**Who needs it and why**
- Contractors who build and repair masts, huts and power lines where no road goes. Their crews carry tools and material uphill on foot or pay for a helicopter.
- They need an electric cargo hexacopter that travels with the crew and lifts loads on a sling.

**What it must do**
- Lift 80 kg on a hook. The pilot releases the load by radio, and the hook stays shut without power.
- Hover fully loaded for 0.21 h at 22.4 kW, from 66.6 V batteries that suit the crews' chargers.
- Withstand the load swinging 30 degrees sideways at 2.5 g.
- If one motor fails, drop the load and land under control.

**Size and handling**
- At most 4.2 m across the turning rotors.
- Fit a trailer space of 2.4 x 1.7 x 1.4 m. The crew makes it ready and packs it by hand, without tools.
- At most 110 kg ready to fly without cargo, so that four people can lift it.
- One person changes the batteries without tools; no battery over 20 kg.
- At least 550 mm clear under the hook when parked.
- Stand safely on a 15 degree slope.

**Environment**
- Outdoor work in rain and dust.

**Volume, cost and maker**
- 60 a year.
- A middle-priced working tool: reliability comes before price, but bought and repairable parts are preferred.
- The maker is a small sheet-metal and machining shop. It can't lay up or cut fibre laminates, and special tooling must pay for itself within two years.

## Design

**What 80 kg asks of six rotors**

I budget 85 kg for the aircraft with batteries, but size the hover for 175 kg in all, so it may come out 10 kg heavier. Each rotor then lifts 175 x 9.81 / 6 = 286 N. A 1,440 mm propeller needs about 19 N m at 1,610 rpm for that. At 2,150 rpm it gives 510 N for 34 N m, 1.8 times the weight.

The swinging load is 80 x 9.81 x 2.5 = 1,960 N, of which 980 N pulls sideways at 30 degrees.

**Discs that overlap at two heights**

Six rotors side by side within 4.2 m, with 100 mm between tips, can be 1,333 mm across. They sweep 8.4 m2, and their motors stand 1,433 mm from the centre. I let the discs overlap instead: three motors stand on their arms and three hang below, in turn, with the blade planes 314 mm apart. Motors 1,150 mm from the centre then carry 1,440 mm propellers. Seen from above they still sweep 8.7 m2, and the span is 2,300 + 1,440 = 3,740 mm. The price is disturbed air where discs overlap. The hanging discs pass the legs and bay with more than 100 mm to spare.

**Arms that fold level**

Arms that fold downward would put the whole lifting moment, 510 N x 0.735 m = 375 N m, on the lock. With upright hinge pins, the pins take it. The bushes' middles are 46 mm apart, so each sees 8.2 kN, or 75 MPa on 12 x 9 mm. The lock mainly has to stop the arm from swinging.

A drop pin with 0.1 mm play at 40 mm radius would let the rotor move 1.8 mm. I use a sleeve on an M55 x 2 thread instead. It closes over two half tubes, one on the root and one on the knuckle, and bears on the root's face, which takes up the play. A ring jams it. Six turns move it 12 mm and free the arm, and nothing comes off. Smooth, sleeve and ring would slip in wet hands, so each has 18 grooves milled along it, 1.2 mm deep.

The rear side arms fold 66 degrees and lie along the tail arm. The front side arms fold 102 degrees until their clips take the rear roots. The nose arm folds 66 degrees; left straight, it would make the aircraft 2.46 m long, too much for the trailer.

Root and knuckle are milled or turned from 7075. The arm is a bought 55 x 2 mm carbon tube. Where it leaves the knuckle's spigot it carries 510 N x 0.565 m = 288 N m, which is 68 MPa. The same tube in aluminium would be 1.7 times as heavy and about 30 % less stiff.

**A thin, deep body**

The arms' moments meet in the body. One 6 mm plate has about 1/500 of the second moment of area of two 3 mm plates with 76 mm between them, so I take two. They are laser-cut 7075, since the shop can't cut laminate. Arm roots, posts and leg pillars hold them apart, and rolled sheet walls close the sides. A foam gasket seals the cover, and membranes cover the tail vents.

**Direct drive**

Each propeller sits on a bought frameless outrunner, rated at 25 N m with 45 N m peak, against 19 and 34 N m needed. A gearbox would allow a smaller motor but adds wear and oil in six places. Two 6004 bearings carry the shaft. A circlip and shoulder hold their outer rings, a screw and shoulder the inner ones, so thrust is carried both ways up.

The motor stands on a 12 mm plate that reaches out from the arm clamp. Blades pass at 2 x 2,150 / 60 = 72 Hz. I estimate that the motor nods on its plate above 90 Hz; this must be measured.

Blades fold on pivots 45 mm from the shaft. At full speed a 225 g blade, with its mass centre at about 0.31 m, pulls 0.225 x 0.31 x 225² = 3.5 kN. Hub and cap share it on both sides of the blade's eye.

**The cargo's own load path**

The bay is thin sheet and shouldn't hang the cargo. A 12 x 64 mm keel of 7075 passes between the batteries to two beams on the lower plate. The hook is a bought release, rated at 250 kg, with a self-locking worm. Its round jaw sends the pull through its pin. If the sling doesn't slip at all, opening takes 785 N x 26 mm = 20.4 N m of the rated 25.

Without support at the bay's floor, the swinging load would bend the keel about 4 mm there, and the batteries stand only 1.8 mm away. An acetal collar under the floor holds it, and four stays tie the floor to the legs. Below the collar the keel sees 980 N x 132 mm / 1,536 mm3 = 84 MPa, plus 2 MPa of pull.

**Legs for a slope**

Upright legs would stand 340 mm apart. With the centre of mass no higher than the arms, at 1,010 mm, they would tip at 10 degrees. Splayed by 15.5 degrees, the legs reach a track of 864 mm and tip at 23. Legs, braces and skids are bought carbon tubes, joined by printed nylon tees.

**Energy and wiring**

One battery would weigh 30 kg, so there are two of 15 kg in parallel. They hold 2 x 66.6 V x 42 Ah = 5.6 kWh. Each slides between acetal guides. A bar with an R-clip closes each end of the bay.

Hover takes 22.4 kW / 66.6 V = 336 A. Plus runs through a latching main switch to one copper busbar, minus straight to another. Two 16 mm2 leads and a signal lead run inside each arm. The hinge pins are short, so the 36 mm bore stays open for them. The compass sits 830 mm down one leg, away from these currents.

**What is worth a mould**

Pod shells and collars number 360 a year each and have shapes that sheet can't give, so they are moulded. The dome, clips, tees and stays are needed in smaller numbers and are printed in nylon powder. Most of the rest is laser-cut, turned or milled, and the arm clamp comes from an extruded bar.

**Order of building and service**

Motors and arms are built on the bench. Keel, busbars and electronics go on the lower plate, then walls, posts and bay sides. The arms drop in on dowels and are screwed from below, their leads are connected, and the upper plate closes the body. Legs, bay floor, hook and cover follow. Rotation and stop are tested before the propellers go on. A pod shell comes off with four screws, and the motor unplugs inside.

**Check against the brief**

- 80 kg lift: met by calculation, with 1.7 times the thrust at the 100 kg below. Hook shut without power: met at rest, by its worm; whether vibration makes the worm creep is to be tested. Release by radio: to be tested under load.
- 0.21 h at 22.4 kW from 66.6 V: 85 % of 5.6 kWh gives 0.21 h. No reserve beyond that; to be tested. At the 100 kg below, hover takes 22.4 x (180 / 175)^1.5 = 23.4 kW and lasts 0.20 h, a miss, so 5 kg must come out. The plates and arm roots weigh 9.3 kg together and can give only part of it, at some cost in stiffness; where the rest comes from has to be worked out.
- Swinging load: the keel is met, at less than 90 MPa against a yield of about 500. The beams, the bay's floor and the printed stays are to be tested.
- One motor lost: the opposite rotor must idle, so four carry 441 N each, at 29.3 N m. That is above rated torque and below peak: enough to drop the load and land, not to fly on. As neighbours turn opposite ways, these four can't hold both attitude and heading, so the flight controller must give up the heading and land turning slowly. To be tested.
- Span: met, 3.74 m.
- Trailer: met, about 2.03 x 1.48 x 1.19 m with the tail propeller across. No tools: sleeves and rings turn by hand, by their grooves; to be tested with wet hands. Safe locking is missed: a ring that works loose could free an arm in flight, so it needs a catch against turning back. How the catch holds wherever the ring jams, and still opens by hand, has to be worked out.
- 110 kg: met on the 85 kg budget. The aluminium body may bring it to about 97 kg, and some 3 kg of leads to 100 kg, 5 kg above the hover allowance; the first one must be weighed.
- Batteries: met, 15 kg each, without tools. Whether the crews' chargers take 18-cell lithium polymer packs must be asked of the buyer.
- Under the hook: met, 658 mm.
- Slope: met against tipping, 23 degrees sideways. Lengthwise it rocks about 1 degree onto the skid ends, 590 mm out, and tips at 29. Not sliding takes a friction of tan 15° = 0.27, to be tried on wet ground.
- Rain and dust: to be tested.
- Cost and tooling payback: not costed. Before the pod's moulds and the clamp's extrusion die are ordered, their price must be set against printing and milling for two years' aircraft.

Two weak spots remain. The arms' first bending, estimated near 23 Hz, lies between the empty and loaded hover speeds, so part loads pass through it. Blades therefore come in matched pairs and each rotor is balanced. The knuckle's neck is estimated at 480 MPa at a proof moment of 700 N m, close to the yield of 7075, and needs a proof test. With some 29 kg of cargo the rotors stay at 23 Hz, and a cracked arm could bring the aircraft down, so arm and neck also need a fatigue test there.

The ring's catch and the lower weight aren't in the model that follows yet. To do next:

1. Work out the ring's catch.
2. Bring the weight down.
3. Shake an arm at its own frequency.
4. Try a landing on four rotors, tethered and without cargo.

All four hold up the aircraft's release.

design.py (build123d, millimetres) builds the pieces and their assembly, and ends with product, the parts list, where each made piece names the folder of its shop programs. Its other words: bodies: what moves as one, the first standing still; joins: how the copies of a body hold; joints: a tree, each at 0 in the pose drawn; stops: copies that meet at the end of a range; cables: drawn only; order: each copy with the way it comes from, and how far; show: about six seconds of the product at work; carries: the load of its use; yearly: how many are made in a year; spec: the ratings, loads, sizes and flows of such a product; drives: what moves each axis; tools: tool points with their payload; balances: it walks, flies, swims or balances. Part 1 of 4:

FILE: design.py
"""Folding cargo hexacopter for 80 kg: three standing and three hanging rotors, a flat body, a pack bay and tall skid legs."""

import functools
import math

from build123d import *


# ---- Layout. The nose points to -y; arms count anticlockwise from the nose.
ROTOR_R = 1150  # body centre to a motor axis
ARM_Z = 1010  # floor to the plane of the arms
ARM_L = 735  # fold axis to motor axis
SIDE_HEADING = 24  # of the four corner arms, off the x axis
HEADINGS = (-90, -SIDE_HEADING, SIDE_HEADING, 90, 180 - SIDE_HEADING, 180 + SIDE_HEADING)
ROTOR_ANGLES = (0, 90, 90, 13, 92, 93)
ARMS = range(6)
HANGING, STANDING = (0, 2, 4), (1, 3, 5)
FOLDS_CLOCKWISE = (4, 5)
CLIP_ARMS, PIN_ARMS = (1, 5), (0, 2, 3, 4)  # what ends the fold: a stowage clip or a stop pin
GRIP_ARMS = (2, 4)
RED_ARMS, DARK_ARMS = (0, 1, 5), (2, 3, 4)
FOLD_PIN, FOLD_CLIP = 66, 102.25  # degrees of fold

# ---- Threads: pitch, tap drill, clearance hole
THREAD = {3: (0.5, 2.5, 3.4), 4: (0.7, 3.3, 4.5), 5: (0.8, 4.2, 5.5), 6: (1, 5, 6.6), 8: (1.25, 6.8, 9)}
LEAD = 0.5  # lead-in chamfers
TAPPING_PILOT, TAPPING_CLEAR = 2.8, 4
BOLT_HOLE = 5.2  # cross bolts through tubes
SUNK_HEAD, SUNK = 13.44, 0.1  # ISO 10642 M6, and how far it lies under the face
DOWEL_PRESS = 0.03

HALF_DEPTH, PLATE_T = 38, 3  # the plates lie this far above and below the arms
UNDER = -HALF_DEPTH - PLATE_T
FOLD_OUT = 48  # body edge to fold axis
CORNER_HALF, WAIST = 38, 245
COVER_T, COVER_GAP, COVER_SPACER_D, GASKET_T, GASKET_W = 1.5, 7, 15, 10, 10
COVER_Z = -UNDER + COVER_GAP
DECK_HALF, DECK_SEAM, DECK_T, DECK_IN = 125, 10, 1, 3  # the raised middle of the cover, with its groove
WALL_T, WALL_IN, WALL_GAP = 1.5, 4, 0.6
TAB_W, TAB_H, TAB_PLAY, TAB_LEAD, TAB_AT = 20, 2.7, 0.2, 2, (0.2, 0.8)
POST_D, POST_THREAD = 12, 14
BAY_POST_X, BAY_POST_Y = 220, (-140, 0, 140)
END_POSTS = [(sx * x, sy * y) for x, y in ((48, 346), (150, 320), (238, 282), (265, 200)) for sx in (-1, 1) for sy in (-1, 1)]  # close enough to squeeze the gasket all round
POSTS = [(sx * BAY_POST_X, y) for sx in (-1, 1) for y in BAY_POST_Y] + END_POSTS
HATCH, HATCH_R = (340, 400), 50  # service opening in the upper plate
END_HATCH, END_HATCH_AT = (96, 70, 14), (88, 255)
BUTTON_AT, SERVICE_AT, PANEL_HOLE = (70, -8), (155, 0), 12.2  # along the nose wall, and up
NOSE_SLOT, NOSE_SLOT_AT = (26, 6), (135, 2)
STATUS_LIGHT = (40, 14, 12)  # behind the slot
VENT, VENTS_AT, PATCH_LAP, PATCH_T = (4, 40), range(85, 166, 10), 6, 0.3  # tail walls
DOME, DOME_R, DOME_WALL, DOME_DISH = (118, 84, 14), 16, 2, (100, 30, 1)
DOME_SCREWS = [(sx * 46, sy * 29) for sx in (-1, 1) for sy in (-1, 1)]
GNSS, GNSS_HOLE, GNSS_LEAD_Y = (60, 60, 10), 12, 22

# ---- Fold. x runs out along the arm from the fold axis; the arm folds to +y
ROOT_TAIL, ROOT_HALF, ROOT_FACE, ROOT_CORNER = -128, 32, 30, 22
FORK_HALF, FORK_BACK, FORK_WALL, FORK_END = 27.6, -46, -25, 22
POCKET_R, EAR_RELIEF, RELIEF_R = 8.5, 32, 11
ROOT_WINDOW_X, ROOT_WINDOW_Y, ROOT_WINDOW_Z = -88, (46, 52), (42, 46)
ROOT_SCREWS = [(x, sy * 23) for x in (-58, -118) for sy in (-1, 1)]
ROOT_THREAD = 11
ROOT_DOWELS, DOWEL, DOWEL_PROUD, DOWEL_HOLE = [(-56, 0), (-118, 0)], (6, 12), 2.5, 6.1
EAR_FLAT = 31  # fold axis to the flat on which the sleeve locks an arm at its stop pin
ROOT_PANEL, ROOT_PANEL_X = (54, 36, 2.5), -10
LAP_D, LAP_END, LAP_GAP, CABLE_BORE = 56, 40, 0.3, 36  # two half tubes under the sleeve
EYE_R, EYE_SLOPE, EYE_HALF, EYE_FLAT = 13, 30, 26.5, 36
NECK_X, NECK_R = 11, 6  # where the eyes run into the lap face; this neck carries the arm's bending
LEAD_WINDOW_END, LEAD_WINDOW_HALF, LEAD_WINDOW_R = 26, 14, 6.5  # the leads bend through it when the arm folds
BUSH_BORE, BUSH_D, BUSH_L, BUSH_FLANGE, BUSH_WALL = 12, 14, 9, 20, 1
PIN_THREAD, PIN_PITCH, PIN_HEAD, PIN_HEAD_H, PIN_HEX, PIN_HEX_DEPTH = 14, 1, 20, 4, 6, 5
STOP_D, STOP_L, STOP_ALONG = 12, 70, 17
SEAL_T, SEAL_X, SEAL_SQUEEZE, SEAL_SLIT = 6, -60, 1.6, 0.4
LOCK_THREAD, LOCK_PITCH, LOCK_FROM, SEAT_END, RELIEF_D = 55, 2, 54, 50, 52.2
SLEEVE_D, SLEEVE_END, SLEEVE_TRAVEL, RING_END = 66, 62, 12, 71
FLUTES, FLUTE_D, FLUTE_DEPTH, FLUTE_FROM = 18, 8, 1.2, 38  # grip for wet hands; the sleeve's seat stays whole
TUBE_FROM, SPIGOT_END, SPIGOT_BORE, GLUE_GAP = 84, 170, 45, 0.15
TUBE_D, TUBE_WALL = 55, 2
CLOCK_X, CLOCK_PIN, CLOCK_HOLE = 103, (4, 8), 4.05  # a pin under the cuff sets the rotor's axis upright
CUFF_D, CUFF_END = 61, 121
COLLAR_D, COLLAR_T, COLLAR_LUG, COLLAR_DROP, SLIT, CLAMP_PLAY = 65, 15, 24, 45, 3, 0.1
PINCH_Z = -38.5
CLIP_X, CLIP_L, CLIP_BACK, CLIP_REACH, CLIP_WALL = 541, 140, 64, 116, 3
CLIP_FLAT, CLIP_PLAY, CLIP_LEAD, CLIP_FLARE = 42, 1.5, (10, 1.8), 8
CLIP_HUB, CLIP_HUB_D, CLIP_SLOT, CLIP_SCREWS, CLIP_LUG = 56, 62, 21, (-18, 18), 18
GRIP, GRIP_Y, GRIP_Z, GRIP_BAR = (126, 64, 30), 68, 24, 8

# ---- Pod and motor, standing. The origin is on the motor axis, level with the tube
MOUNT_FROM, MOUNT_TO, MOUNT_HALF, MOUNT_TOP, MOUNT_LUG, MOUNT_THREAD = -150, -68, 33, 34, 24, 10
MOUNT_SCREWS = [(x, sy * 26) for x in (-92, -75) for sy in (-1, 1)]
MOUNT_PINCH, CROSS_BOLT_X = (-112, -84), -112
LINER_BORE, LINER_RIM = 46, 2
MOTOR_PLATE_T = 12  # keeps the motor's nodding above the blades' passing frequency
FOOT_Z = MOUNT_TOP + MOTOR_PLATE_T
MOTOR_PLATE = [(46, 30), (40, 63), (-15, 63), (-60, 56), (-99, 33)]  # half outline
AIR_SLOT, AIR_SLOT_AT = (50, 14), (-5, 46)
POD_WALL, POD_SEAM, POD_TOP, POD_MOUTH, DRAFT = 2.5, 44, 60, 104, 1
# height, nose x and half width, half beam, its front and rear x, tail x and half width, corner radius, depth of the scoops
POD_ROWS = [(-38, 64, 28, 41, 42, -26, -60, 30, 16, -3), (-22, 73, 34, 57, 42, -26, -73, 36, 20, 1), (-4, 78, 37, 70, 38, -26, -85, 40, 26, 5),
            (18, 80.5, 38, 78, 34, -31, -96, 42, 35, 7), (POD_SEAM, 82, 38, 81, 33, -38, -104, 44, 44, 8)]
COLLAR_ROWS = [POD_ROWS[-1], (52, 80, 36, 79, 32, -37, -102, 43, 44, 0), (POD_TOP, 74, 32, 73, 29, -35, -97, 39, 42, 0)]
POD_EDGE = 9  # radius at the nose and tail facets
POD_SCREWS = [(x, sy * y) for x, y in ((31, 53), (-50, 39)) for sy in (-1, 1)]
WELL_D, WELL_FLOOR, WELL_WALL, BOSS_D = 7.6, 3, 1.8, 7
SCOOP = [(34, -40), (-6, 4), (-60, 20), (-65, -40)]  # an arch in each flank, open below
GILL = [(14, -28), (-10, -5), (-36, 5), (-36, -28)]  # the opening in each scoop, before the controller's fins
NOSE_PANEL, LENS = (44, 16, 0.8), (56, 18)  # panel: width, top and depth
LIGHT_NOSE, LIGHT_BODY, LIGHT_LEDS = 81, (40, 7), (-18, -6, 6, 18)
DRAIN_D, DRAINS_X = 4, (-44, 40)
ESC, ESC_X, ESC_FINS, ESC_FIN_COUNT = (82, 52, 30), 9, (2, 48, 34), 13
ESC_FLANGE, ESC_SCREWS = (62, 74, 4), [(x, sy * 31.5) for x in (-12, 36) for sy in (-1, 1)]
ESC_SHELF, ESC_SHELF_Z, MOTOR_PLUG, MOTOR_PLUG_NOSE = (28, 36, 20), -6, (29, 11, 14), (27, 9, 10)
POD_FLOOR, ESC_TAIL = POD_ROWS[0][0] + POD_WALL, ESC_X - ESC[0] / 2 + 4 - ESC_SHELF[0]
FOOT_D, FOOT_PCD, FOOT_SPIGOT, FOOT_THREAD = 80, 66, 48, 12
DISC_D, DISC_Z, DISC_T = 140, 61, 6
VENT_R, VENT_W, VENT_SPAN, RIM_NOTCH, RIM_NOTCHES = 50, 16, 30, 7, 18
PHASE_R, PHASE_PITCH, PHASE_SLOT = 46, 8, (30, 12)
STATOR_D, STATOR_H, STATOR_Z, STATOR_BORE, SLOTS, COIL_OVER = 130, 25, 78, 52, 36, 6
POLES, MAGNET_T, AIR_GAP = 42, 3, 0.5
BEARING_BORE, BEARING_D, BEARING_W, BEARING_SPLIT = 20, 42, 12, 27  # 6004
BEARING_Z, BEARING_SEAT, BEARING_WAY = (48, 92), BEARING_D - 0.02, BEARING_D + 0.03  # the far bearing slides in to its N7 seat, the near one is bonded
POST_TOP = BEARING_Z[1] + BEARING_W + 4
CIRCLIP_T, CIRCLIP_GROOVE, CIRCLIP_SLOT = 1.75, 44.5, 1.85  # DIN 472
BELL_D, BELL_RING, BELL_BORE, BELL_SPIGOT = 142, (69, 119), 137, 6
BELL_CEILING, BELL_TOP, BELL_VENT, BELL_SPOKE = 127, 141, (34, 62), 9
SHAFT_SEAT, SHAFT_HEAD, SHAFT_HEAD_H, SHAFT_PRESS, SHAFT_THREAD = 26, 30, 4, 0.05, 18

# ---- Propeller, 1440 across: 286 N and 19 N m at 1610 rpm in hover, 510 N and 34 N m at 2150 rpm. Pitch angles
# The blades come in matched pairs, and each rotor is balanced to G2.5: the arms' first bending, near 23 Hz, lies between empty and loaded hover.
HUB_W, HUB_T, HUB_BOSS, HUB_PCD, HUB_BORE, CAP_T = 46, 8, 44, 42, 22, 6
PIVOT_R, PIVOT_HOLE, PIVOT_BUSH = 45, 8, 12
SHOULDER_L, SHOULDER_THREAD, SHOULDER_HEAD = 30, (6, 11), (13, 5.5, 4)  # ISO 7379
BLADE_EYE, BLADE_ROOT_T, WASHER_D, WASHER_T = 38, 12, 34, 2
SPRING_D, SPRING_T, SPRING_FITTED, SPRING_DRAWN = 25, 0.7, 1, 1.3  # DIN 2093 C25, 1.6 free: about 550 N, for 1.5 N m of drag
HUB_GAP = BLADE_ROOT_T + 2 * WASHER_T + SPRING_FITTED
CAP_Z = BELL_TOP + HUB_T + HUB_GAP
HUB_RECESS = SHAFT_HEAD_H + 0.1  # the hub seats on the bell, not on the shaft
BLADE_Z = BELL_TOP + HUB_T + WASHER_T + BLADE_ROOT_T / 2
BLADE_FOLD = 103  # each way, until its neck meets the hub's boss
# radius, leading edge ahead of the pivot line, width in plan, thickness, pitch angle, droop
BLADE_ROWS = [(50, 18, 36, 11.6, 0, 0), (68, 18, 36, 11.6, 0, 0), (88, 18.5, 38, 10.4, 8, 0), (112, 21, 50, 7.8, 19, 0), (142, 26, 74, 5.2, 25, 0), (182, 29, 85, 4.9, 24, 0),
              (250, 30, 84, 4.7, 20, 0), (350, 30, 76, 4.6, 16.5, 1), (450, 29, 67, 4.6, 14.5, 2), (550, 26, 57, 4.5, 13, 4), (640, 20, 47, 3.9, 11.5, 6), (695, 11, 35, 3, 10.5, 8), (720, -2, 17, 2, 10, 9)]
BLADE_CAMBER, BLADE_EDGE, BLADE_STATIONS = 0.055, 0.8, 30

# ---- Landing gear
LEG_X, LEG_Y, SPLAY, LEG_D, GEAR_WALL = 170, 243, 15.5, 30, 2
SOCKET_W, SOCKET_R, SOCKET_L, SOCKET_RISE, SOCKET_BORE, SOCKET_FLOOR, SOCKET_BOLT, SOCKET_THREAD = 40, 10, 72, 4.5, 30.2, 24, 52, 11
SOCKET_SCREWS = [(sx * 10, sy * 12) for sx in (-1, 1) for sy in (-1, 1)]
PILLAR_D, PILLAR_BORE, PILLAR_SPIGOT = 12, 7, (9, 2.5)
COMPASS_LEG, COMPASS_DOWN, COMPASS_L, COMPASS_HOLE = 3, 830, 50, 8  # in the left front leg, far from the power leads
COMPASS_LEAD_AT = (-LEG_X, -LEG_Y)
STAY_Z, STAY_D, STAY_L, STAY_T, STAY_BOLTS = -204, 38, 30, 14, (-28, -48)  # where the legs pass the bay's floor
BRACE_D, BRACE_WALL, BRACE_Z, BRACE_SEAT, BRACE_BOLT = 25, 1.5, 375, 22, 46
SKID_L, CAP_D, CAP_L, CAP_END = 1180, 36, 36, 5
TEE_D, TEE_L, TEE_BRANCH, TEE_BRANCH_D, TEE_PLAY = 35, 60, 62, 34, 0.4
TEE_LIP, TEE_WEB = (38, 8), [(-16, -29), (-16, 0), (-38, -5)]
FOOT_TEE_D, FOOT_SEAT, FOOT_BOLT = 38, 18, 42
SOLE, FOOT_PAD = 18, (22, 56, 6)  # the tee's flat under the skid's axis, and the rubber on it
SKID_Z = SOLE + FOOT_PAD[2]

# ---- Bay and cargo gear
BAY_HALF, BAY_LONG, BAY_BOTTOM, BAY_T, BAY_BEND, BAY_FLANGE = 237, 215, -236, 2, 2, 28
FLANGE_NOTCH = (20, 5)  # clears the root screws
FLOOR_Z, FLOOR_RELIEF = -190, 5
RIVET_D, RIVET_HOLE, RIVET_Z, RIVETS_Y = 4, 4.2, -220, (-180, -60, 60, 180)
GUIDE, GUIDE_Y, GUIDE_NOSE, GUIDE_SCREW = (14, 150, 10), 131, (4, 25), 42
BAR_D, BAR_Y, BAR_Z, BAR_PROUD, BAR_NOSE, BAR_HOLE = 14, 203, -168, 11, 3, 14.4
R_CLIP_D, R_CLIP_HOLE, R_CLIP = 2.5, 2.8, [(16, 0), (-26, 0), (-26, 10), (-17, 10), (-9, 4), (0, 9.6), (9, 4), (15, 9)]
PACK, PACK_PLAY = (136, 391, 143), 0.8
RUNNER, RUNNER_Y, RUNNER_RAMP = (20, 100, 5.5), 150, (25, 1.5)
BEAM, BEAM_T, BEAM_L, BEAM_SCREWS = 30, 4, 460, (-215, -85, 85, 215)
KEEL_T, KEEL_HEAD, KEEL_W, KEEL_END, KEEL_HOLE = 12, 130, 64, -262, 8.4  # 87 MPa with 80 kg swung 30 degrees at 2.5 g
KEEL_COLLAR, KEEL_PLAY, FLOOR_SLOT = (70, 200), 0.3, (16, 100)
PACK_X = (GUIDE[0] + PACK[0]) / 2 + PACK_PLAY
GUIDE_X = 2 * PACK_X
KEEL_BOLTS, KEEL_BOLT_Z, HOOK_BOLTS, HOOK_BOLT_Z = (-48, -16, 16, 48), -21, (-17, 17), -247
HOOK, HOOK_TOP, JAW_Z, JAW_R, JAW_T, THROAT = (30, 100, 120), -232, -308, 26, 12, (34, 34)
HOOK_GEAR, HOOK_GEAR_Z = (32, 92, 52), -288  # holds the motor, the worm and its quadrant, above the sling's way
HOOK_LEAD_Y, HOOK_LEAD_AT, HOOK_LEAD_HOLE = -42, (0, -110), 8

# ---- Electrics
BUS_X, BUS, BUS_Z = 100, (25, 340, 6), -8
BUS_FEET, BUS_END, BUS_OUT, BUS_IN, BUS_FEED = 68, 158, 128, 98, 35
LUG_L, LUG_T, LUG_AXIS, SMALL_LUG_AXIS = 34, 2, 7, 5
PLUG_AT, PLUG, PLUG_PITCH, PLUG_NOSE, PLUG_GRIP, PLUG_SCREW = (88, 262), (44, 24, 22), 22, (38, 16), 0.04, 28
SWITCH_AT, SWITCH = (184, 0), (46, 120, 54)
CONVERTERS_AT, CONVERTER = ((-85, -235), (85, -235)), (70, 36, 16)
LIDAR_AT, LIDAR, LIDAR_LENS = (-75, -315), (56, 32, 26), 26
AERIAL_AT, AERIAL_HOLE, AERIAL_L = (188, 292), 6.5, 90
TRAY, TRAY_T, TRAY_POST = (168, 140), 2, 40
TRAY_Z = -HALF_DEPTH + TRAY_POST + TRAY_T
TRAY_POSTS = [(sx * 45, sy * 63) for sx in (-1, 1) for sy in (-1, 1)]
PILOT, PAD_T = (44, 95, 24), 8
RADIO, RADIO_X = (48, 90, 22), 56
BOARD, BOARD_R, BOARD_X, BOARD_T, BOARD_POST = (56, 116), 3, -55, 1.6, 6
BOARD_HOLES = [(sx * 23, sy * 53) for sx in (-1, 1) for sy in (-1, 1)]
PLUG_ROWS = {-17: ("arm 4", "arm 5", "left pack", "radio", "arm 6", "button", "rangefinder", "left feed", "left supply"),
             17: ("right pack", "arm 3", "switch", "arm 2", "arm 1", "light", "hook", "right feed", "right supply")}
BOARD_PLUGS = {"pilot": (0, 52), **{name: (x, 42 - 10.5 * i) for x, names in PLUG_ROWS.items() for i, name in enumerate(names)}}
POWER_D, FEED_D, SIGNAL_D, PHASE_D = 8, 10, 4, 5
LANES = ((0, 8), (0, -8), (-10, 0))  # two power leads and the signal lead in the fold
POD_LANES = ((-9, -12), (9, -12), (0, -19))  # the same, past the pod's cross bolt

LOW, HIGH = (Align.CENTER, Align.CENTER, Align.MIN), (Align.CENTER, Align.CENTER, Align.MAX)
SIDES = (1, -1)
ALONG_X, ALONG_Y = (1, 0, 0), (0, 1, 0)
FLIP = Rot(180, 0, 0)


def polar(r, degrees):
    return Vector(r * math.cos(math.radians(degrees)), r * math.sin(math.radians(degrees)))


def ring_of(r, count, start=0):
    return [tuple(polar(r, start + 360 * i / count))[:2] for i in range(count)]


def facing(at, way):
    """The place at a point, with z along a direction."""
    return Plane(at, z_dir=way).location


# ---- Sizes that follow from the above
MOTORS = [polar(ROTOR_R, 60 * k - 90) for k in ARMS]
FOLDS = [MOTORS[k] - polar(ARM_L, HEADINGS[k]) for k in ARMS]
EDGES = [FOLDS[k] - polar(FOLD_OUT, HEADINGS[k]) for k in ARMS]
CORNERS = [EDGES[k] + polar(side * CORNER_HALF, HEADINGS[k] + 90) for k in ARMS for side in (-1, 1)]
END_CENTRE = (CORNERS[5].length ** 2 - CORNERS[6].length ** 2) / (2 * (CORNERS[5].Y - CORNERS[6].Y))  # y of the tail arc's centre
END_R = (CORNERS[6] - Vector(0, END_CENTRE)).length
FLANK_R = (CORNERS[4].Y ** 2 + (CORNERS[4].X - WAIST) ** 2) / (2 * (CORNERS[4].X - WAIST))


def meets_root(centre, r, side, start):
    """The angle at which a wall of radius r about centre comes up to a side of the right rear root."""
    normal = polar(1, HEADINGS[2] + 90)
    turn = math.degrees(math.acos((side * (ROOT_HALF + WALL_GAP) + (EDGES[2] - centre).dot(normal)) / r))
    return min((HEADINGS[2] + 90 + s * turn for s in SIDES), key=lambda a: abs(a - start))


END_WALL_R, FLANK_WALL_R = END_R - WALL_IN, FLANK_R + WALL_IN + WALL_T
END_WALL_FROM = math.degrees(math.asin((ROOT_HALF + WALL_GAP) / (END_WALL_R - WALL_T)))
END_WALL_SPAN = 90 - END_WALL_FROM - meets_root(Vector(0, END_CENTRE), END_WALL_R - WALL_T, 1, 60)
FLANK_SPAN = 2 * (180 - meets_root(Vector(WAIST + FLANK_R, 0), FLANK_WALL_R, -1, 155))
# each wall: centre, radius of its convex face, start angle, span, sense
WALLS = [(Vector(0, sy * END_CENTRE), END_WALL_R, sy * (90 - sx * END_WALL_FROM), END_WALL_SPAN, -sx * sy) for sy in (-1, 1) for sx in (-1, 1)]
WALLS += [(Vector(sx * (WAIST + FLANK_R), 0), FLANK_WALL_R, 90 + sx * 90 - FLANK_SPAN / 2, FLANK_SPAN, 1) for sx in (-1, 1)]
STOP_AT = polar(EYE_R + STOP_D / 2, 90 + EYE_SLOPE + FOLD_PIN) + polar(STOP_ALONG, EYE_SLOPE + FOLD_PIN)
EAR_CENTRE = Vector(ROOT_FACE - ROOT_CORNER, ROOT_HALF - ROOT_CORNER)
EAR_END = EAR_CENTRE + polar(ROOT_CORNER, FOLD_CLIP)
EAR_FLANK = [Vector(FORK_BACK, ROOT_HALF), EAR_END + polar(EAR_RELIEF, FOLD_CLIP + 90), EAR_END]
TUBE_L = ARM_L + MOUNT_TO - LINER_RIM - TUBE_FROM
TUBE_BORE = TUBE_D - 2 * TUBE_WALL
SPIGOT_D = TUBE_BORE - 2 * GLUE_GAP
TILT = math.radians(SPLAY)
LEG_REACH = (ARM_Z + UNDER - SKID_Z) / math.cos(TILT)  # along the leg, lower plate to skid
BRACE_DOWN = (ARM_Z + UNDER - BRACE_Z) / math.cos(TILT)
STAY_DOWN = (UNDER - STAY_Z) / math.cos(TILT)
STAY_HOLES = [(LEG_X + STAY_DOWN * math.sin(TILT) + x * math.cos(TILT), STAY_Z + x * math.sin(TILT)) for x in STAY_BOLTS]
LEG_L = LEG_REACH - SOCKET_FLOOR - FOOT_SEAT
BRACE_L = 2 * (LEG_X + BRACE_DOWN * math.sin(TILT) - BRACE_SEAT)
SKID_X = LEG_X + LEG_REACH * math.sin(TILT)
FOOT_SCREWS, HUB_SCREWS = ring_of(FOOT_PCD / 2, 4, 45), ring_of(HUB_PCD / 2, 4, 45)
BUS_HOLES = [(0, 0)] + [(0, s * y) for y in (BUS_END, BUS_OUT, BUS_IN, BUS_FEED) for s in SIDES]
BEAM_HOLE_X = KEEL_T / 2 + (BEAM + BEAM_T) / 2


def pair(at, half, along_x=True):
    return [(at[0] + s * half * along_x, at[1] + s * half * (not along_x)) for s in SIDES]


UNIT_SCREWS = (pair(SWITCH_AT, SWITCH[1] / 2 - 10, False) + [p for at in CONVERTERS_AT for p in pair(at, CONVERTER[0] / 2 - 7)] + pair(LIDAR_AT, LIDAR[0] / 2 - 6)
               + [p for s in SIDES for p in pair((s * PLUG_AT[0], PLUG_AT[1]), PLUG_SCREW)])
RADIO_SCREWS = pair((RADIO_X, 0), RADIO[1] / 2 - 8, False)

# ---- Turned sections: (diameter, length along the axis, chamfer at that corner), outside and inside
LAP_SEAT = LAP_D - 0.12
KNUCKLE_OUT = [(LAP_SEAT, -EYE_R), (LAP_SEAT, SEAT_END, 0.3), (RELIEF_D, SEAT_END), (RELIEF_D, LOCK_FROM), (LOCK_THREAD, LOCK_FROM), (LOCK_THREAD, TUBE_FROM, 1.2), (SPIGOT_D, TUBE_FROM), (SPIGOT_D, SPIGOT_END, 1)]
KNUCKLE_IN = [(CABLE_BORE, -EYE_R), (CABLE_BORE, TUBE_FROM + 6), (SPIGOT_BORE, TUBE_FROM + 6), (SPIGOT_BORE, SPIGOT_END, LEAD)]
SLEEVE_OUT = [(SLEEVE_D, ROOT_FACE, 1), (SLEEVE_D, SLEEVE_END, LEAD)]
SLEEVE_IN = [(LAP_D, ROOT_FACE, LEAD), (LAP_D, LOCK_FROM), (LOCK_THREAD, LOCK_FROM), (LOCK_THREAD, SLEEVE_END)]
RING_OUT = [(SLEEVE_D, SLEEVE_END, LEAD), (SLEEVE_D, RING_END, 1.5)]
RING_IN = [(LOCK_THREAD, SLEEVE_END), (LOCK_THREAD, RING_END)]
CUFF_OUT = [(CUFF_D, TUBE_FROM, LEAD), (CUFF_D, CUFF_END, LEAD)]
CUFF_IN = [(TUBE_D + 2 * GLUE_GAP, TUBE_FROM, LEAD), (TUBE_D + 2 * GLUE_GAP, CUFF_END, LEAD)]
LINER_OUT = [(SPIGOT_D, MOUNT_FROM, 1), (SPIGOT_D, MOUNT_TO - LINER_RIM), (TUBE_D - 0.4, MOUNT_TO - LINER_RIM), (TUBE_D - 0.4, MOUNT_TO, LEAD)]
LINER_IN = [(LINER_BORE, MOUNT_FROM, LEAD), (LINER_BORE, MOUNT_TO, LEAD)]
PIN_TIP, PIN_STEP = EYE_HALF + BUSH_WALL - BUSH_L - HALF_DEPTH, FORK_HALF + 0.4 - HALF_DEPTH
PIN_OUT = [(BUSH_BORE - 0.04, PIN_TIP, 0.8), (BUSH_BORE - 0.04, PIN_STEP), (PIN_THREAD, PIN_STEP + 1), (PIN_THREAD, -2), (PIN_THREAD - 1.5, -2), (PIN_THREAD - 1.5, 0), (PIN_HEAD, 0), (PIN_HEAD, PIN_HEAD_H, 1)]
BASE_OUT = [(FOOT_SPIGOT - 0.05, FOOT_Z - 3, LEAD), (FOOT_SPIGOT - 0.05, FOOT_Z), (FOOT_D, FOOT_Z, LEAD), (FOOT_D, DISC_Z), (DISC_D, DISC_Z, LEAD), (DISC_D, DISC_Z + DISC_T, 1),
            (STATOR_BORE + 6, DISC_Z + DISC_T), (STATOR_BORE + 6, STATOR_Z), (STATOR_BORE - 0.06, STATOR_Z), (STATOR_BORE - 0.06, POST_TOP, 1)]
BASE_IN = [(BEARING_WAY, FOOT_Z - 3, LEAD), (BEARING_WAY, BEARING_Z[1] - 1), (BEARING_SEAT, BEARING_Z[1]), (BEARING_SEAT, BEARING_Z[1] + BEARING_W), (BEARING_D - 5, BEARING_Z[1] + BEARING_W), (BEARING_D - 5, POST_TOP)]
BELL_OUT = [(BELL_BORE - 0.06, BELL_RING[1] - BELL_SPIGOT, LEAD), (BELL_BORE - 0.06, BELL_RING[1]), (BELL_D, BELL_RING[1]), (BELL_D, 122), (132, 127), (62, 134), (56, BELL_TOP)]
BELL_IN = [(130, BELL_RING[1] - BELL_SPIGOT), (130, 121), (62, BELL_CEILING), (SHAFT_SEAT, BELL_CEILING, LEAD), (SHAFT_SEAT, BELL_TOP, 0.8)]
SHAFT_END = BEARING_Z[0] + 0.5
SHAFT_OUT = [(BEARING_BORE, SHAFT_END, LEAD), (BEARING_BORE, BEARING_Z[1] + BEARING_W), (SHAFT_SEAT - 0.5, BEARING_Z[1] + BEARING_W), (SHAFT_SEAT - 0.5, BELL_CEILING - 1), (SHAFT_SEAT + SHAFT_PRESS, BELL_CEILING),
             (SHAFT_SEAT + SHAFT_PRESS, BELL_TOP), (SHAFT_HEAD - 0.04, BELL_TOP), (SHAFT_HEAD - 0.04, BELL_TOP + SHAFT_HEAD_H, LEAD)]
SPACER_L = BEARING_Z[1] - BEARING_Z[0] - BEARING_W
OUTER_SPACER, INNER_SPACER = (BEARING_D - 0.2, BEARING_D - 5), (BEARING_BORE + 4.6, BEARING_BORE + 0.2)
SPACER_COLLAR = OUTER_SPACER[1] - 0.6  # keeps the inner spacer central until the shaft comes
INNER_SPACER_OUT = [(INNER_SPACER[0], 0, 0.3), (INNER_SPACER[0], SPACER_L / 3), (SPACER_COLLAR, SPACER_L / 3, LEAD), (SPACER_COLLAR, SPACER_L * 2 / 3, LEAD), (INNER_SPACER[0], SPACER_L * 2 / 3), (INNER_SPACER[0], SPACER_L, 0.3)]
PILLAR_OUT = [(PILLAR_SPIGOT[0], -PILLAR_SPIGOT[1], 0.3), (PILLAR_SPIGOT[0], 0), (PILLAR_D, 0), (PILLAR_D, 2 * HALF_DEPTH, LEAD)]
BAR_L, R_CLIP_Z = 2 * BAY_HALF + BAR_PROUD, BAR_PROUD - 0.3 - R_CLIP_D / 2
BAR_OUT = [(BAR_D, 0, BAR_NOSE), (BAR_D, BAR_L, LEAD)]


def plain(d, length, lead=0.3):
    return [(d, 0, lead), (d, length, lead)]


def broken(side, way):
    """One side of a turned section as (radius, length) points with its chamfers; way is 1 outside, -1 inside."""
    points = [Vector(p[0] / 2, p[1]) for p in side]
    ends = [points[0] - Vector(way, 0), *points, points[-1] - Vector(way, 0)]
    out = []
    for p, before, here, after in zip(side, ends, points, ends[2:]):
        out += [here + (q - here).normalized() * p[2] for q in (before, after)] if len(p) > 2 else [here]
    return [(v.X, v.Y) for v in out]


def half_section(outside, inside=None, plane=Plane.XZ):
    inner = broken(inside, -1) if inside else [(0, outside[0][1]), (0, outside[-1][1])]
    return plane * Face(Wire.make_polygon(broken(outside, 1) + inner[::-1]))


def tapped(size, depth):
    """A blind tapped hole, down from each active location; the drill goes three pitches deeper."""
    pitch, core, _ = THREAD[size]
    Cylinder(size / 2, depth, align=HIGH, mode=Mode.SUBTRACT)
    Cylinder(core / 2, depth + 3 * pitch, align=HIGH, mode=Mode.SUBTRACT)


def clear(size):
    return THREAD[size][2] / 2


# ================================================================ Body
def body_outline(inset=0):
    with BuildSketch() as plan:
        with BuildLine():
            for k in ARMS:
                Line(CORNERS[2 * k], CORNERS[2 * k + 1])
                RadiusArc(CORNERS[2 * k + 1], CORNERS[(2 * k + 2) % 12], FLANK_R if k in (1, 4) else -END_R)
        make_face()
        if inset:
            offset(amount=-inset, kind=Kind.INTERSECTION)
    return plan.sketch


def on_roots(points):
    return [FOLDS[k] + polar(x, HEADINGS[k]) + polar(y, HEADINGS[k] + 90) for k in ARMS for x, y in points]


def socket_screws():
    return [(sx * (LEG_X + x), sy * LEG_Y + y) for sx in SIDES for sy in SIDES for x, y in SOCKET_SCREWS]


def main_plate_plan():
    """What both main plates share: outline, slots for the walls' tabs, holes for roots, legs and posts."""
    with BuildSketch() as plan:
        add(body_outline())
        for centre, r, start, span, sense in WALLS:
            angles = [start + sense * span * f for f in TAB_AT]
            with Locations(*[Pos(centre + polar(r - WALL_T / 2, a)) * Rot(0, 0, a) for a in angles]):
                Rectangle(WALL_T + 4 * TAB_PLAY, TAB_W + 2 * TAB_PLAY, mode=Mode.SUBTRACT)
        with Locations(*on_roots(ROOT_SCREWS)):
            Circle(3.2, mode=Mode.SUBTRACT)
        with Locations(*socket_screws()):
            Circle(clear(6), mode=Mode.SUBTRACT)
        with Locations(*POSTS):
            Circle(clear(5), mode=Mode.SUBTRACT)
    return plan.sketch


def make_lower_plate():
    with BuildPart() as plate:
        with BuildSketch():
            add(main_plate_plan())
            with Locations(*[(s * BEAM_HOLE_X, y) for s in SIDES for y in BEAM_SCREWS], *[(s * BUS_X, t * BUS_FEET) for s in SIDES for t in SIDES]):
                Circle(clear(6), mode=Mode.SUBTRACT)
            with Locations(*UNIT_SCREWS, *TRAY_POSTS):
                Circle(clear(4), mode=Mode.SUBTRACT)
            with Locations(*on_roots(ROOT_DOWELS)):
                Circle(DOWEL_HOLE / 2, mode=Mode.SUBTRACT)
            with Locations(*socket_screws()):
                Circle(PILLAR_SPIGOT[0] / 2 + 0.15, mode=Mode.SUBTRACT)
            Rectangle(KEEL_T + 0.6, KEEL_W + 1, mode=Mode.SUBTRACT)
            with Locations(*[(s * PLUG_AT[0], PLUG_AT[1]) for s in SIDES]):
                RectangleRounded(PLUG_NOSE[0] + 1, PLUG_NOSE[1] + 1, 3, mode=Mode.SUBTRACT)
            with Locations(LIDAR_AT):
                Circle(LIDAR_LENS / 2 + 0.5, mode=Mode.SUBTRACT)
            with Locations(AERIAL_AT):
                Circle(AERIAL_HOLE / 2, mode=Mode.SUBTRACT)
            with Locations(HOOK_LEAD_AT, COMPASS_LEAD_AT):
                Circle(HOOK_LEAD_HOLE / 2, mode=Mode.SUBTRACT)
        extrude(amount=PLATE_T)
    return plate.part


def make_upper_plate():
    with BuildPart() as plate:
        with BuildSketch():
            add(main_plate_plan())
            RectangleRounded(*HATCH, HATCH_R, mode=Mode.SUBTRACT)
            with Locations(*[(sx * END_HATCH_AT[0], sy * END_HATCH_AT[1]) for sx in SIDES for sy in SIDES]):
                RectangleRounded(*END_HATCH, mode=Mode.SUBTRACT)
        extrude(amount=PLATE_T)
    return plate.part


def make_cover():
    with BuildPart() as cover:
        with BuildSketch():
            add(body_outline())
            with Locations(*POSTS):
                Circle(clear(5), mode=Mode.SUBTRACT)
            with Locations(*DOME_SCREWS):
                Circle(TAPPING_CLEAR / 2, mode=Mode.SUBTRACT)
            with Locations((0, GNSS_LEAD_Y)):
                Circle(GNSS_HOLE / 2, mode=Mode.SUBTRACT)
        extrude(amount=COVER_T)
    return cover.part


def make_deck_panel():
    """Half of the cover's raised middle."""
    with BuildPart() as panel:
        with BuildSketch():
            add(body_outline(DECK_IN))
            with Locations((DECK_SEAM / 2, 0)):
                Rectangle(DECK_HALF - DECK_SEAM / 2, 2 * END_R, align=(Align.MIN, Align.CENTER), mode=Mode.INTERSECT)
            RectangleRounded(DOME[0] + 1, DOME[1] + 1, DOME_R + 0.5, mode=Mode.SUBTRACT)
            with Locations(*POSTS):
                Circle(POST_D / 2, mode=Mode.SUBTRACT)
        extrude(amount=DECK_T)
    return panel.part


def make_gasket():
    """Closed-cell foam, drawn at its free thickness and squeezed by 30 %. It keeps rain from running in under the cover."""
    with BuildPart() as gasket:
        with BuildSketch():
            add(body_outline(0.5))
            add(body_outline(0.5 + GASKET_W), mode=Mode.SUBTRACT)
            with Locations(*on_roots(ROOT_SCREWS)):
                Circle(5.6, mode=Mode.SUBTRACT)
        extrude(amount=GASKET_T)
    return gasket.part


def wall_holes(r, span, kind):
    """Openings of a wall in the flat, and the lead-ins of its tabs: along it, across it, and their outline."""
    length = math.radians(span) * (r - WALL_T / 2)
    leads = [(length * f + s * TAB_W / 2, t * (HALF_DEPTH + TAB_H), Rectangle(TAB_LEAD, TAB_LEAD, rotation=45, mode=Mode.PRIVATE)) for f in TAB_AT for s in SIDES for t in SIDES]
    button = [(s, -h, Circle(PANEL_HOLE / 2, mode=Mode.PRIVATE)) for s, h in (BUTTON_AT, SERVICE_AT)]
    slot = [(*NOSE_SLOT_AT, SlotOverall(*NOSE_SLOT, mode=Mode.PRIVATE))]
    vents = [(s, 0, SlotOverall(VENT[1], VENT[0], rotation=90, mode=Mode.PRIVATE)) for s in VENTS_AT]
    return leads + {"button": button, "slot": slot, "vents": vents, "plain": []}[kind]


def on_wall(r, s, h):
    """A place on a wall's convex face, s along it and h across, with z pointing into the sheet."""
    return Pos(0, h, r) * Rot(0, -math.degrees(s / (r - WALL_T / 2)), 0) * Pos(0, 0, -r)


def rolled_wall(r, span, kind):
    """A strip that starts along x and curls up about a line at z = r, with two tabs on each edge. Its seams are closed with silicone."""
    holes, axis = wall_holes(r, span, kind), Axis((0, 0, r), (0, -1, 0))
    tab = math.degrees(TAB_W / (r - WALL_T / 2))
    with BuildPart() as wall:
        for start, arc, half in [(0, span, HALF_DEPTH)] + [(span * f - tab / 2, tab, HALF_DEPTH + TAB_H) for f in TAB_AT]:
            with BuildSketch(Plane(Pos(0, 0, r) * Rot(0, -start, 0) * Pos(0, 0, -r) * Plane.YZ.location)):
                Rectangle(2 * half, WALL_T, align=(Align.CENTER, Align.MIN))
            revolve(axis=axis, revolution_arc=arc)
        for s, h, outline in holes:
            extrude(on_wall(r, s, h) * outline, amount=2 * WALL_T, both=True, mode=Mode.SUBTRACT)
    return wall.part


def make_button_wall():
    return rolled_wall(END_WALL_R, END_WALL_SPAN, "button")


def make_nose_wall():
    return rolled_wall(END_WALL_R, END_WALL_SPAN, "slot")


def make_tail_wall():
    return rolled_wall(END_WALL_R, END_WALL_SPAN, "vents")


def make_flank_wall():
    return rolled_wall(FLANK_WALL_R, FLANK_SPAN, "plain")


def behind_wall(s, h, length, height, depth):
    """A block that lies on the inner face of a nose or tail wall, about a place on it."""
    with BuildPart() as block:
        with BuildSketch(Plane(on_wall(END_WALL_R, s - length / 2, h) * Pos(0, 0, WALL_T) * Plane.YZ.location)):
            Rectangle(height, depth, align=(Align.CENTER, Align.MIN))
        revolve(axis=Axis((0, 0, END_WALL_R), (0, -1, 0)), revolution_arc=math.degrees(length / (END_WALL_R - WALL_T / 2)))
    return block.part


def make_vent_patch():
    """Bought: lets air through the tail's slots, and keeps spray and grit out."""
    first, last = VENTS_AT[0], VENTS_AT[-1]
    return behind_wall((first + last) / 2, 0, last - first + VENT[0] + 2 * PATCH_LAP, VENT[1] + 2 * PATCH_LAP, PATCH_T)


def make_status_light():
    """Bought: its lens closes the slot in the nose."""
    lens = on_wall(END_WALL_R, *NOSE_SLOT_AT) * SlotOverall(*(size - 0.6 for size in NOSE_SLOT))
    with BuildPart() as light:
        add(behind_wall(*NOSE_SLOT_AT, *STATUS_LIGHT))
        extrude(lens, amount=2 * WALL_T)
    return light.part


def tapped_rod(section, size, ends):
    with BuildPart() as rod:
        revolve(half_section(section), Axis.Z)
        with Locations(*[Pos(0, 0, section[-1][1]), FLIP][:ends]):
            tapped(size, POST_THREAD)
    return rod.part


def make_post():
    return tapped_rod(plain(POST_D, 2 * HALF_DEPTH, LEAD), 5, 2)


def make_dome():
    """Radio-clear hood over the satellite receiver."""
    w, d, h = DOME
    with BuildPart() as dome:
        with BuildSketch():
            RectangleRounded(w, d, DOME_R)
        extrude(amount=h)
        fillet(dome.edges().group_by(Axis.Z)[-1], 4)
        with BuildSketch(Plane.XY.offset(h)):
            SlotOverall(*DOME_DISH[:2])
        extrude(amount=-DOME_DISH[2], mode=Mode.SUBTRACT)
        with BuildSketch():
            RectangleRounded(w - 2 * DOME_WALL, d - 2 * DOME_WALL, DOME_R - DOME_WALL)
            with Locations(*DOME_SCREWS):
                Circle(4.5, mode=Mode.SUBTRACT)
        extrude(amount=h - DOME_WALL - 1, mode=Mode.SUBTRACT)
        with Locations(*DOME_SCREWS):
            Cylinder(TAPPING_PILOT / 2, h - 3, align=LOW, mode=Mode.SUBTRACT)
    return dome.part


# ================================================================ Fold
def root_plan():
    """The ears are round about a point off the pins. Screwed down on a flat behind their crest, the sleeve locks a folded arm."""
    with BuildSketch() as plan:
        with BuildLine():
            Polyline((ROOT_FACE, EAR_CENTRE.Y), (ROOT_FACE, -ROOT_HALF), (ROOT_TAIL, -ROOT_HALF), (ROOT_TAIL, ROOT_HALF), EAR_FLANK[0])
            FilletPolyline(*EAR_FLANK, radius=RELIEF_R)
            CenterArc(EAR_CENTRE, ROOT_CORNER, 0, FOLD_CLIP)
        make_face()
        with Locations(Rot(0, 0, FOLD_PIN) * Pos(EAR_FLAT, 0)):
            Rectangle(ROOT_CORNER, 2 * ROOT_CORNER, align=(Align.MIN, Align.CENTER), mode=Mode.SUBTRACT)
    return plan.sketch


def make_arm_root():
    """Fork between the main plates: two ears for the pins, and half a tube for the sleeve to close over."""
    with BuildPart() as root:
        extrude(root_plan(), amount=HALF_DEPTH, both=True)
        with Locations(facing((ROOT_FACE, 0, 0), (1, 0, 0))):
            Cylinder(LAP_SEAT / 2, LAP_END - ROOT_FACE, align=LOW)
        chamfer(root.edges().group_by(Axis.X)[-1], LEAD)
        with Locations(facing((0, 0, 0), (1, 0, 0))):
            Cylinder(CABLE_BORE / 2, -2 * ROOT_TAIL, mode=Mode.SUBTRACT)
        with BuildSketch(Plane.XZ):  # the open side of the fork
            with Locations((FORK_BACK, 0)):
                RectangleRounded(3 * LAP_END, 2 * FORK_HALF, POCKET_R, align=(Align.MIN, Align.CENTER))
            with Locations((ROOT_FACE, 0)):
                Rectangle(LAP_END, 2 * HALF_DEPTH, align=(Align.MIN, Align.CENTER))
        extrude(amount=-ROOT_HALF, mode=Mode.SUBTRACT)
        with BuildSketch(Plane.XZ):  # room for the knuckle's eyes
            with Locations((FORK_BACK, 0)):
                RectangleRounded(FORK_END - FORK_BACK, 2 * FORK_HALF, POCKET_R, align=(Align.MIN, Align.CENTER))
        extrude(amount=-FORK_WALL, mode=Mode.SUBTRACT)
        for plane, size in ((Plane.XZ, ROOT_WINDOW_Y), (Plane.XY, ROOT_WINDOW_Z)):
            with BuildSketch(plane):
                with Locations((ROOT_WINDOW_X, 0)):
                    RectangleRounded(*size, POCKET_R)
            extrude(amount=HALF_DEPTH, both=True, mode=Mode.SUBTRACT)
        with BuildSketch(Plane.XZ.offset(ROOT_HALF)):  # the panel in the closed flank
            with Locations((ROOT_PANEL_X, 0)):
                RectangleRounded(*ROOT_PANEL[:2], POCKET_R)
        extrude(amount=-ROOT_PANEL[2], mode=Mode.SUBTRACT)
        with Locations(*[facing((x, y, s * HALF_DEPTH), (0, 0, s)) for x, y in ROOT_DOWELS for s in SIDES]):  # either face may lie on the lower plate
            Cylinder((DOWEL[0] - DOWEL_PRESS) / 2, DOWEL[1] - DOWEL_PROUD + 1, align=HIGH, mode=Mode.SUBTRACT)
            Cylinder(DOWEL[0] / 2 - 0.15, DOWEL[1] - DOWEL_PROUD + 2, align=HIGH, mode=Mode.SUBTRACT)
        Cylinder(PIN_THREAD / 2, 2 * HALF_DEPTH, mode=Mode.SUBTRACT)
        with Locations(STOP_AT):
            Cylinder((STOP_D - DOWEL_PRESS) / 2, 2 * HALF_DEPTH, mode=Mode.SUBTRACT)
        with Locations(*[facing((x, y, s * HALF_DEPTH), (0, 0, s)) for x, y in ROOT_SCREWS for s in SIDES]):
            tapped(6, ROOT_THREAD)
    return root.part


def eye_plan():
    """The knuckle seen along the pins: a round eye, and a slope that clears the fork when folded."""
    tangent, far = polar(EYE_R, 90 + EYE_SLOPE), LAP_D / 2 + 5
    top = tangent + polar((far - tangent.Y) / math.sin(math.radians(EYE_SLOPE)), EYE_SLOPE)
    with BuildSketch() as plan:
        with BuildLine():
            ThreePointArc(tangent, (-EYE_R, 0), (0, -EYE_R))
            Polyline((0, -EYE_R), (NECK_X, -EYE_R), (NECK_X, 0), (LAP_END + LAP_GAP, 0), (LAP_END + LAP_GAP, -far), (SPIGOT_END, -far), (SPIGOT_END, far), top, tangent)
        make_face()
        fillet(plan.vertices().sort_by_distance((NECK_X, 0))[0], NECK_R)
    return plan.sketch


def make_knuckle():
    """The arm's half of the fold: two eyes, half a tube, the lock thread, and a spigot that lines the arm tube."""
    with BuildPart() as knuckle:
        revolve(half_section(KNUCKLE_OUT, KNUCKLE_IN, Plane((0, 0, 0), (0, 1, 0), (0, 0, -1))), Axis.X)
        extrude(eye_plan(), amount=LAP_D, both=True, mode=Mode.INTERSECT)
        with Locations(*[facing((0, 0, s * EYE_HALF), (0, 0, s)) for s in SIDES]):
            Box(2 * EYE_FLAT, 2 * EYE_FLAT, 5, align=LOW, mode=Mode.SUBTRACT)
            CounterSinkHole(BUSH_D / 2, BUSH_D / 2 + LEAD, EYE_HALF, 90)
        with BuildSketch(Plane.XZ):
            with Locations((LEAD_WINDOW_END, 0)):
                RectangleRounded(LEAD_WINDOW_END + EYE_R + LEAD_WINDOW_R, 2 * LEAD_WINDOW_HALF, LEAD_WINDOW_R, align=(Align.MAX, Align.CENTER))
        extrude(amount=-LAP_D, mode=Mode.SUBTRACT)
        with Locations((CLOCK_X, 0, 0)):
            Cylinder((CLOCK_PIN[0] - DOWEL_PRESS) / 2, LAP_D, align=LOW, mode=Mode.SUBTRACT)
    return knuckle.part


def make_hinge_pin():
    with BuildPart() as pin:
        revolve(half_section(PIN_OUT), Axis.Z)
        with BuildSketch(Plane.XY.offset(PIN_HEAD_H)):
            RegularPolygon(PIN_HEX / 2, 6, major_radius=False)
        extrude(amount=-PIN_HEX_DEPTH, mode=Mode.SUBTRACT)
        with Locations((0, 0, PIN_HEAD_H)):  # pilot and chip room for the broach
            Cylinder(PIN_HEX / 2 + 0.05, PIN_HEX_DEPTH + 1, align=HIGH, mode=Mode.SUBTRACT)
    return pin.part


def turned(outside, inside=None):
    with BuildPart() as piece:
        revolve(half_section(outside, inside), Axis.Z)
    return piece.part


def fluted(outside, inside, start):
    """A turned piece with grooves milled along its outside, from start to its far end."""
    with BuildPart() as piece:
        add(turned(outside, inside))
        with Locations((0, 0, start)), PolarLocations(SLEEVE_D / 2 - FLUTE_DEPTH + FLUTE_D / 2, FLUTES):
            Cylinder(FLUTE_D / 2, outside[-1][1] + 1 - start, align=LOW, mode=Mode.SUBTRACT)
    return piece.part


def make_lock_sleeve():
    return fluted(SLEEVE_OUT, SLEEVE_IN, FLUTE_FROM)


def make_jam_ring():
    return fluted(RING_OUT, RING_IN, SLEEVE_END - 1)


def make_tube_cuff():
    return turned(CUFF_OUT, CUFF_IN)

def collar_plan():
    with BuildSketch() as plan:
        Circle(COLLAR_D / 2)
        RectangleRounded(COLLAR_LUG, COLLAR_DROP, 2, align=(Align.CENTER, Align.MAX))
        fillet(plan.vertices().filter_by(lambda v: abs(abs(v.X) - COLLAR_LUG / 2) < 0.01 and -COLLAR_D / 2 < v.Y < 0), 5.5)
        Circle((TUBE_D + CLAMP_PLAY) / 2, mode=Mode.SUBTRACT)
    return plan.sketch


def make_tube_collar():
    """Slit collar that squeezes the tube on the knuckle's spigot."""
    with BuildPart() as collar:
        extrude(collar_plan(), amount=COLLAR_T)
        Box(SLIT, COLLAR_DROP, COLLAR_T, align=(Align.CENTER, Align.MAX, Align.MIN), mode=Mode.SUBTRACT)
        for s, r in ((1, clear(5)), (-1, 2.5)):
            with Locations(facing((0, PINCH_Z, COLLAR_T / 2), (s, 0, 0))):
                Cylinder(r, COLLAR_LUG / 2, align=LOW, mode=Mode.SUBTRACT)
    return collar.part


def make_cable_seal():
    """Slit to each hole, so that it goes round the finished leads; the bore squeezes the slits shut."""
    with BuildPart() as seal:
        with BuildSketch():
            Circle((CABLE_BORE + SEAL_SQUEEZE) / 2)
            for (x, y), d in zip(LANES, (POWER_D, POWER_D, SIGNAL_D)):
                with Locations((x, y)):
                    Circle(d / 2 + 0.25, mode=Mode.SUBTRACT)
                    Rectangle(CABLE_BORE / 2, SEAL_SLIT, math.degrees(math.atan2(y, x)), (Align.MIN, Align.CENTER), Mode.SUBTRACT)
        extrude(amount=SEAL_T)
    return seal.part


def drilled_tube(d, wall, length, holes):
    """Bought: carbon tube up z, cut to length, with cross holes at (height, direction, diameter)."""
    with BuildPart() as tube:
        with BuildSketch():
            Circle(d / 2)
            Circle(d / 2 - wall, mode=Mode.SUBTRACT)
        extrude(amount=length)
        for z, way, hole in holes:
            with Locations(facing((0, 0, z), way)):
                Cylinder(hole / 2, 2 * d, mode=Mode.SUBTRACT)
    return tube.part


TUBES = {"arm": (TUBE_D, TUBE_WALL, TUBE_L, [(CLOCK_X - TUBE_FROM, ALONG_Y, CLOCK_HOLE), (ARM_L + CROSS_BOLT_X - TUBE_FROM, ALONG_X, BOLT_HOLE)]),
         "leg": (LEG_D, GEAR_WALL, LEG_L, [(LEG_REACH - FOOT_SEAT - down, ALONG_Y, BOLT_HOLE) for down in (SOCKET_BOLT, BRACE_DOWN, LEG_REACH - FOOT_BOLT)]),
         "brace": (BRACE_D, BRACE_WALL, BRACE_L, [(z, ALONG_Y, BOLT_HOLE) for z in (BRACE_BOLT - BRACE_SEAT, BRACE_L - BRACE_BOLT + BRACE_SEAT)]),
         "skid": (LEG_D, GEAR_WALL, SKID_L - 2 * CAP_END, [(SKID_L / 2 - CAP_END + s * LEG_Y, ALONG_X, BOLT_HOLE) for s in SIDES])}


def make_arm_tube():
    return drilled_tube(*TUBES["arm"])


def make_tube_liner():
    with BuildPart() as liner:
        revolve(half_section(LINER_OUT, LINER_IN), Axis.Z)
        with Locations(facing((0, 0, CROSS_BOLT_X), ALONG_X)):
            Cylinder(BOLT_HOLE / 2, TUBE_D, mode=Mode.SUBTRACT)
    return liner.part


CLIP_PINCH = [(x, PINCH_Z) for x in CLIP_SCREWS]


def clip_hub(web):
    """The slit hub that clips and grips share, with the web that carries them."""
    with BuildPart() as hub:
        with BuildSketch(Plane.YZ):
            add(web)
            Circle(CLIP_HUB_D / 2)
            with Locations((-COLLAR_DROP / 2, 0)):
                RectangleRounded(COLLAR_DROP, CLIP_LUG, 2)
            Circle(TUBE_D / 2 + CLAMP_PLAY, mode=Mode.SUBTRACT)
            Rectangle(COLLAR_DROP, SLIT, align=(Align.MAX, Align.CENTER), mode=Mode.SUBTRACT)
        extrude(amount=CLIP_HUB / 2, both=True)
        with Locations(*CLIP_PINCH):
            Cylinder(clear(4), CLIP_LUG, mode=Mode.SUBTRACT)
    return hub.part


def make_carry_grip():
    """Loop by which the crew swings a hanging motor's arm."""
    length, width, height = GRIP
    with BuildSketch() as web:
        with Locations((0, GRIP_Z + GRIP_BAR)):
            RectangleRounded(GRIP_Y - width / 2 + GRIP_BAR - 2, 1.5 * GRIP_BAR, 1, align=(Align.MIN, Align.CENTER))
    with BuildPart() as grip:
        with BuildSketch(Plane.XY.offset(GRIP_Z)):
            with Locations((0, GRIP_Y)):
                RectangleRounded(length, width, 30)
                RectangleRounded(length - 2 * GRIP_BAR, width - 2 * GRIP_BAR, 30 - GRIP_BAR, mode=Mode.SUBTRACT)
        extrude(amount=height)
        fillet(grip.edges().filter_by(Plane.XY), 1.5)
        add(clip_hub(web.sketch))
    return grip.part


def make_stowage_clip():
    """Ends the fold against the next root; its jaws slide over that fork, clear of the pin heads, and take knocks in transport."""
    mouth, (run, rise) = HALF_DEPTH + CLIP_PLAY, CLIP_LEAD
    with BuildSketch() as web:
        Rectangle(CLIP_BACK - 1, 34, align=(Align.MIN, Align.CENTER))
        with Locations((CLIP_BACK - 2, 0)):
            RectangleRounded(40, 34 - 2 * CLIP_WALL, 2, align=(Align.MAX, Align.CENTER), mode=Mode.SUBTRACT)
    with BuildPart() as clip:
        with BuildSketch() as jaw:
            with BuildLine():
                Polyline((-CLIP_L / 2, CLIP_REACH), (-CLIP_L / 2, CLIP_BACK + 10), (-CLIP_FLAT, CLIP_BACK - CLIP_WALL), (CLIP_FLAT, CLIP_BACK - CLIP_WALL), (CLIP_L / 2, CLIP_BACK + 10), (CLIP_L / 2, CLIP_REACH), close=True)
            make_face()
            fillet(vertices(), 14)
            with Locations((0, CLIP_REACH)):
                SlotOverall(2 * CLIP_SLOT + 24, CLIP_SLOT + 6, rotation=90, mode=Mode.SUBTRACT)
            chamfer(jaw.vertices().group_by(Axis.Y)[-1].sort_by(lambda v: abs(v.X))[:2], CLIP_FLARE)
        extrude(amount=mouth + CLIP_WALL, both=True)
        with BuildSketch():
            with BuildLine():
                Polyline((-CLIP_L / 2 - 2, 2 * CLIP_REACH), (-CLIP_L / 2 - 2, CLIP_BACK + 14), (1 - CLIP_FLAT, CLIP_BACK), (CLIP_FLAT - 1, CLIP_BACK), (CLIP_L / 2 + 2, CLIP_BACK + 14), (CLIP_L / 2 + 2, 2 * CLIP_REACH), close=True)
            make_face()
        extrude(amount=mouth, both=True, mode=Mode.SUBTRACT)
        with BuildSketch(Plane.YZ):  # lead-in
            Polygon(*[(CLIP_REACH + t * run, s * (mouth + (1 + t) * rise)) for t, s in ((-2, -1), (0.2, -1), (0.2, 1), (-2, 1))], align=None)
        extrude(amount=CLIP_L, both=True, mode=Mode.SUBTRACT)
        add(clip_hub(web.sketch))
    return clip.part


# ================================================================ Pod
def mount_section():
    with BuildSketch() as section:
        Circle(MOUNT_HALF)
        Rectangle(2 * MOUNT_HALF, MOUNT_TOP, align=(Align.CENTER, Align.MIN))
        Rectangle(MOUNT_LUG, COLLAR_DROP, align=(Align.CENTER, Align.MAX))
        fillet(section.vertices().filter_by(lambda v: abs(v.Y) > 1 and (abs(v.X) > 1)), 2)
        Circle((TUBE_D + CLAMP_PLAY) / 2, mode=Mode.SUBTRACT)
    return section.sketch


def make_pod_clamp():
    with BuildPart() as clamp:
        extrude(Plane.YZ.offset(MOUNT_FROM) * mount_section(), amount=MOUNT_TO - MOUNT_FROM, dir=ALONG_X)
        with Locations(facing((MOUNT_FROM, 0, 0), ALONG_X)):
            Cone((TUBE_D + CLAMP_PLAY) / 2 + LEAD, (TUBE_D + CLAMP_PLAY) / 2, LEAD, align=LOW, mode=Mode.SUBTRACT)
        Box(-2 * MOUNT_FROM, SLIT, COLLAR_DROP, align=HIGH, mode=Mode.SUBTRACT)
        with Locations(*[(x, y, MOUNT_TOP) for x, y in MOUNT_SCREWS]):
            tapped(6, MOUNT_THREAD)
        for s, r in ((1, clear(5)), (-1, 2.5)):
            with Locations(*[facing((x, 0, PINCH_Z), (0, s, 0)) for x in MOUNT_PINCH]):
                Cylinder(r, MOUNT_LUG / 2, align=LOW, mode=Mode.SUBTRACT)
        with Locations(facing((CROSS_BOLT_X, 0, 0), ALONG_Y)):
            Cylinder(BOLT_HOLE / 2, 2 * MOUNT_HALF, mode=Mode.SUBTRACT)
    return clamp.part


def make_motor_plate():
    with BuildPart() as plate:
        with BuildSketch() as plan:
            Polygon(*MOTOR_PLATE, *[(x, -y) for x, y in MOTOR_PLATE[::-1]], align=None)
            fillet(plan.vertices(), 6)
            Circle(FOOT_SPIGOT / 2 + 0.1, mode=Mode.SUBTRACT)
            with Locations(*FOOT_SCREWS, *MOUNT_SCREWS):
                Circle(clear(6), mode=Mode.SUBTRACT)
            with Locations(*POD_SCREWS):
                Circle(TAPPING_CLEAR / 2, mode=Mode.SUBTRACT)
            with Locations((-PHASE_R, 0)):
                SlotOverall(*PHASE_SLOT, rotation=90, mode=Mode.SUBTRACT)
            with Locations(*[(AIR_SLOT_AT[0], s * AIR_SLOT_AT[1]) for s in SIDES]):
                SlotOverall(*AIR_SLOT, mode=Mode.SUBTRACT)
            with Locations(*ESC_SCREWS):
                Circle(2, mode=Mode.SUBTRACT)
        extrude(amount=MOTOR_PLATE_T)
        with Locations(*[facing((x, y, 0), (0, 0, -1)) for x, y in FOOT_SCREWS]):  # the controller lies flat over these heads
            CounterSinkHole(clear(6), SUNK_HEAD / 2 + SUNK, MOTOR_PLATE_T, 90)
    return plate.part


def make_lead_grommet():
    """Keeps the motor's three leads off the edges of the plate; slit, to go round them behind their plug."""
    with BuildPart() as grommet:
        with BuildSketch():
            SlotOverall(*(size + SEAL_SQUEEZE / 2 for size in PHASE_SLOT), rotation=90)
            with GridLocations(0, PHASE_PITCH, 1, 3):
                Circle(PHASE_D / 2 + 0.4, mode=Mode.SUBTRACT)
                Rectangle(PHASE_SLOT[1], SEAL_SLIT, align=(Align.MIN, Align.CENTER), mode=Mode.SUBTRACT)
        extrude(amount=MOTOR_PLATE_T)
    return grommet.part
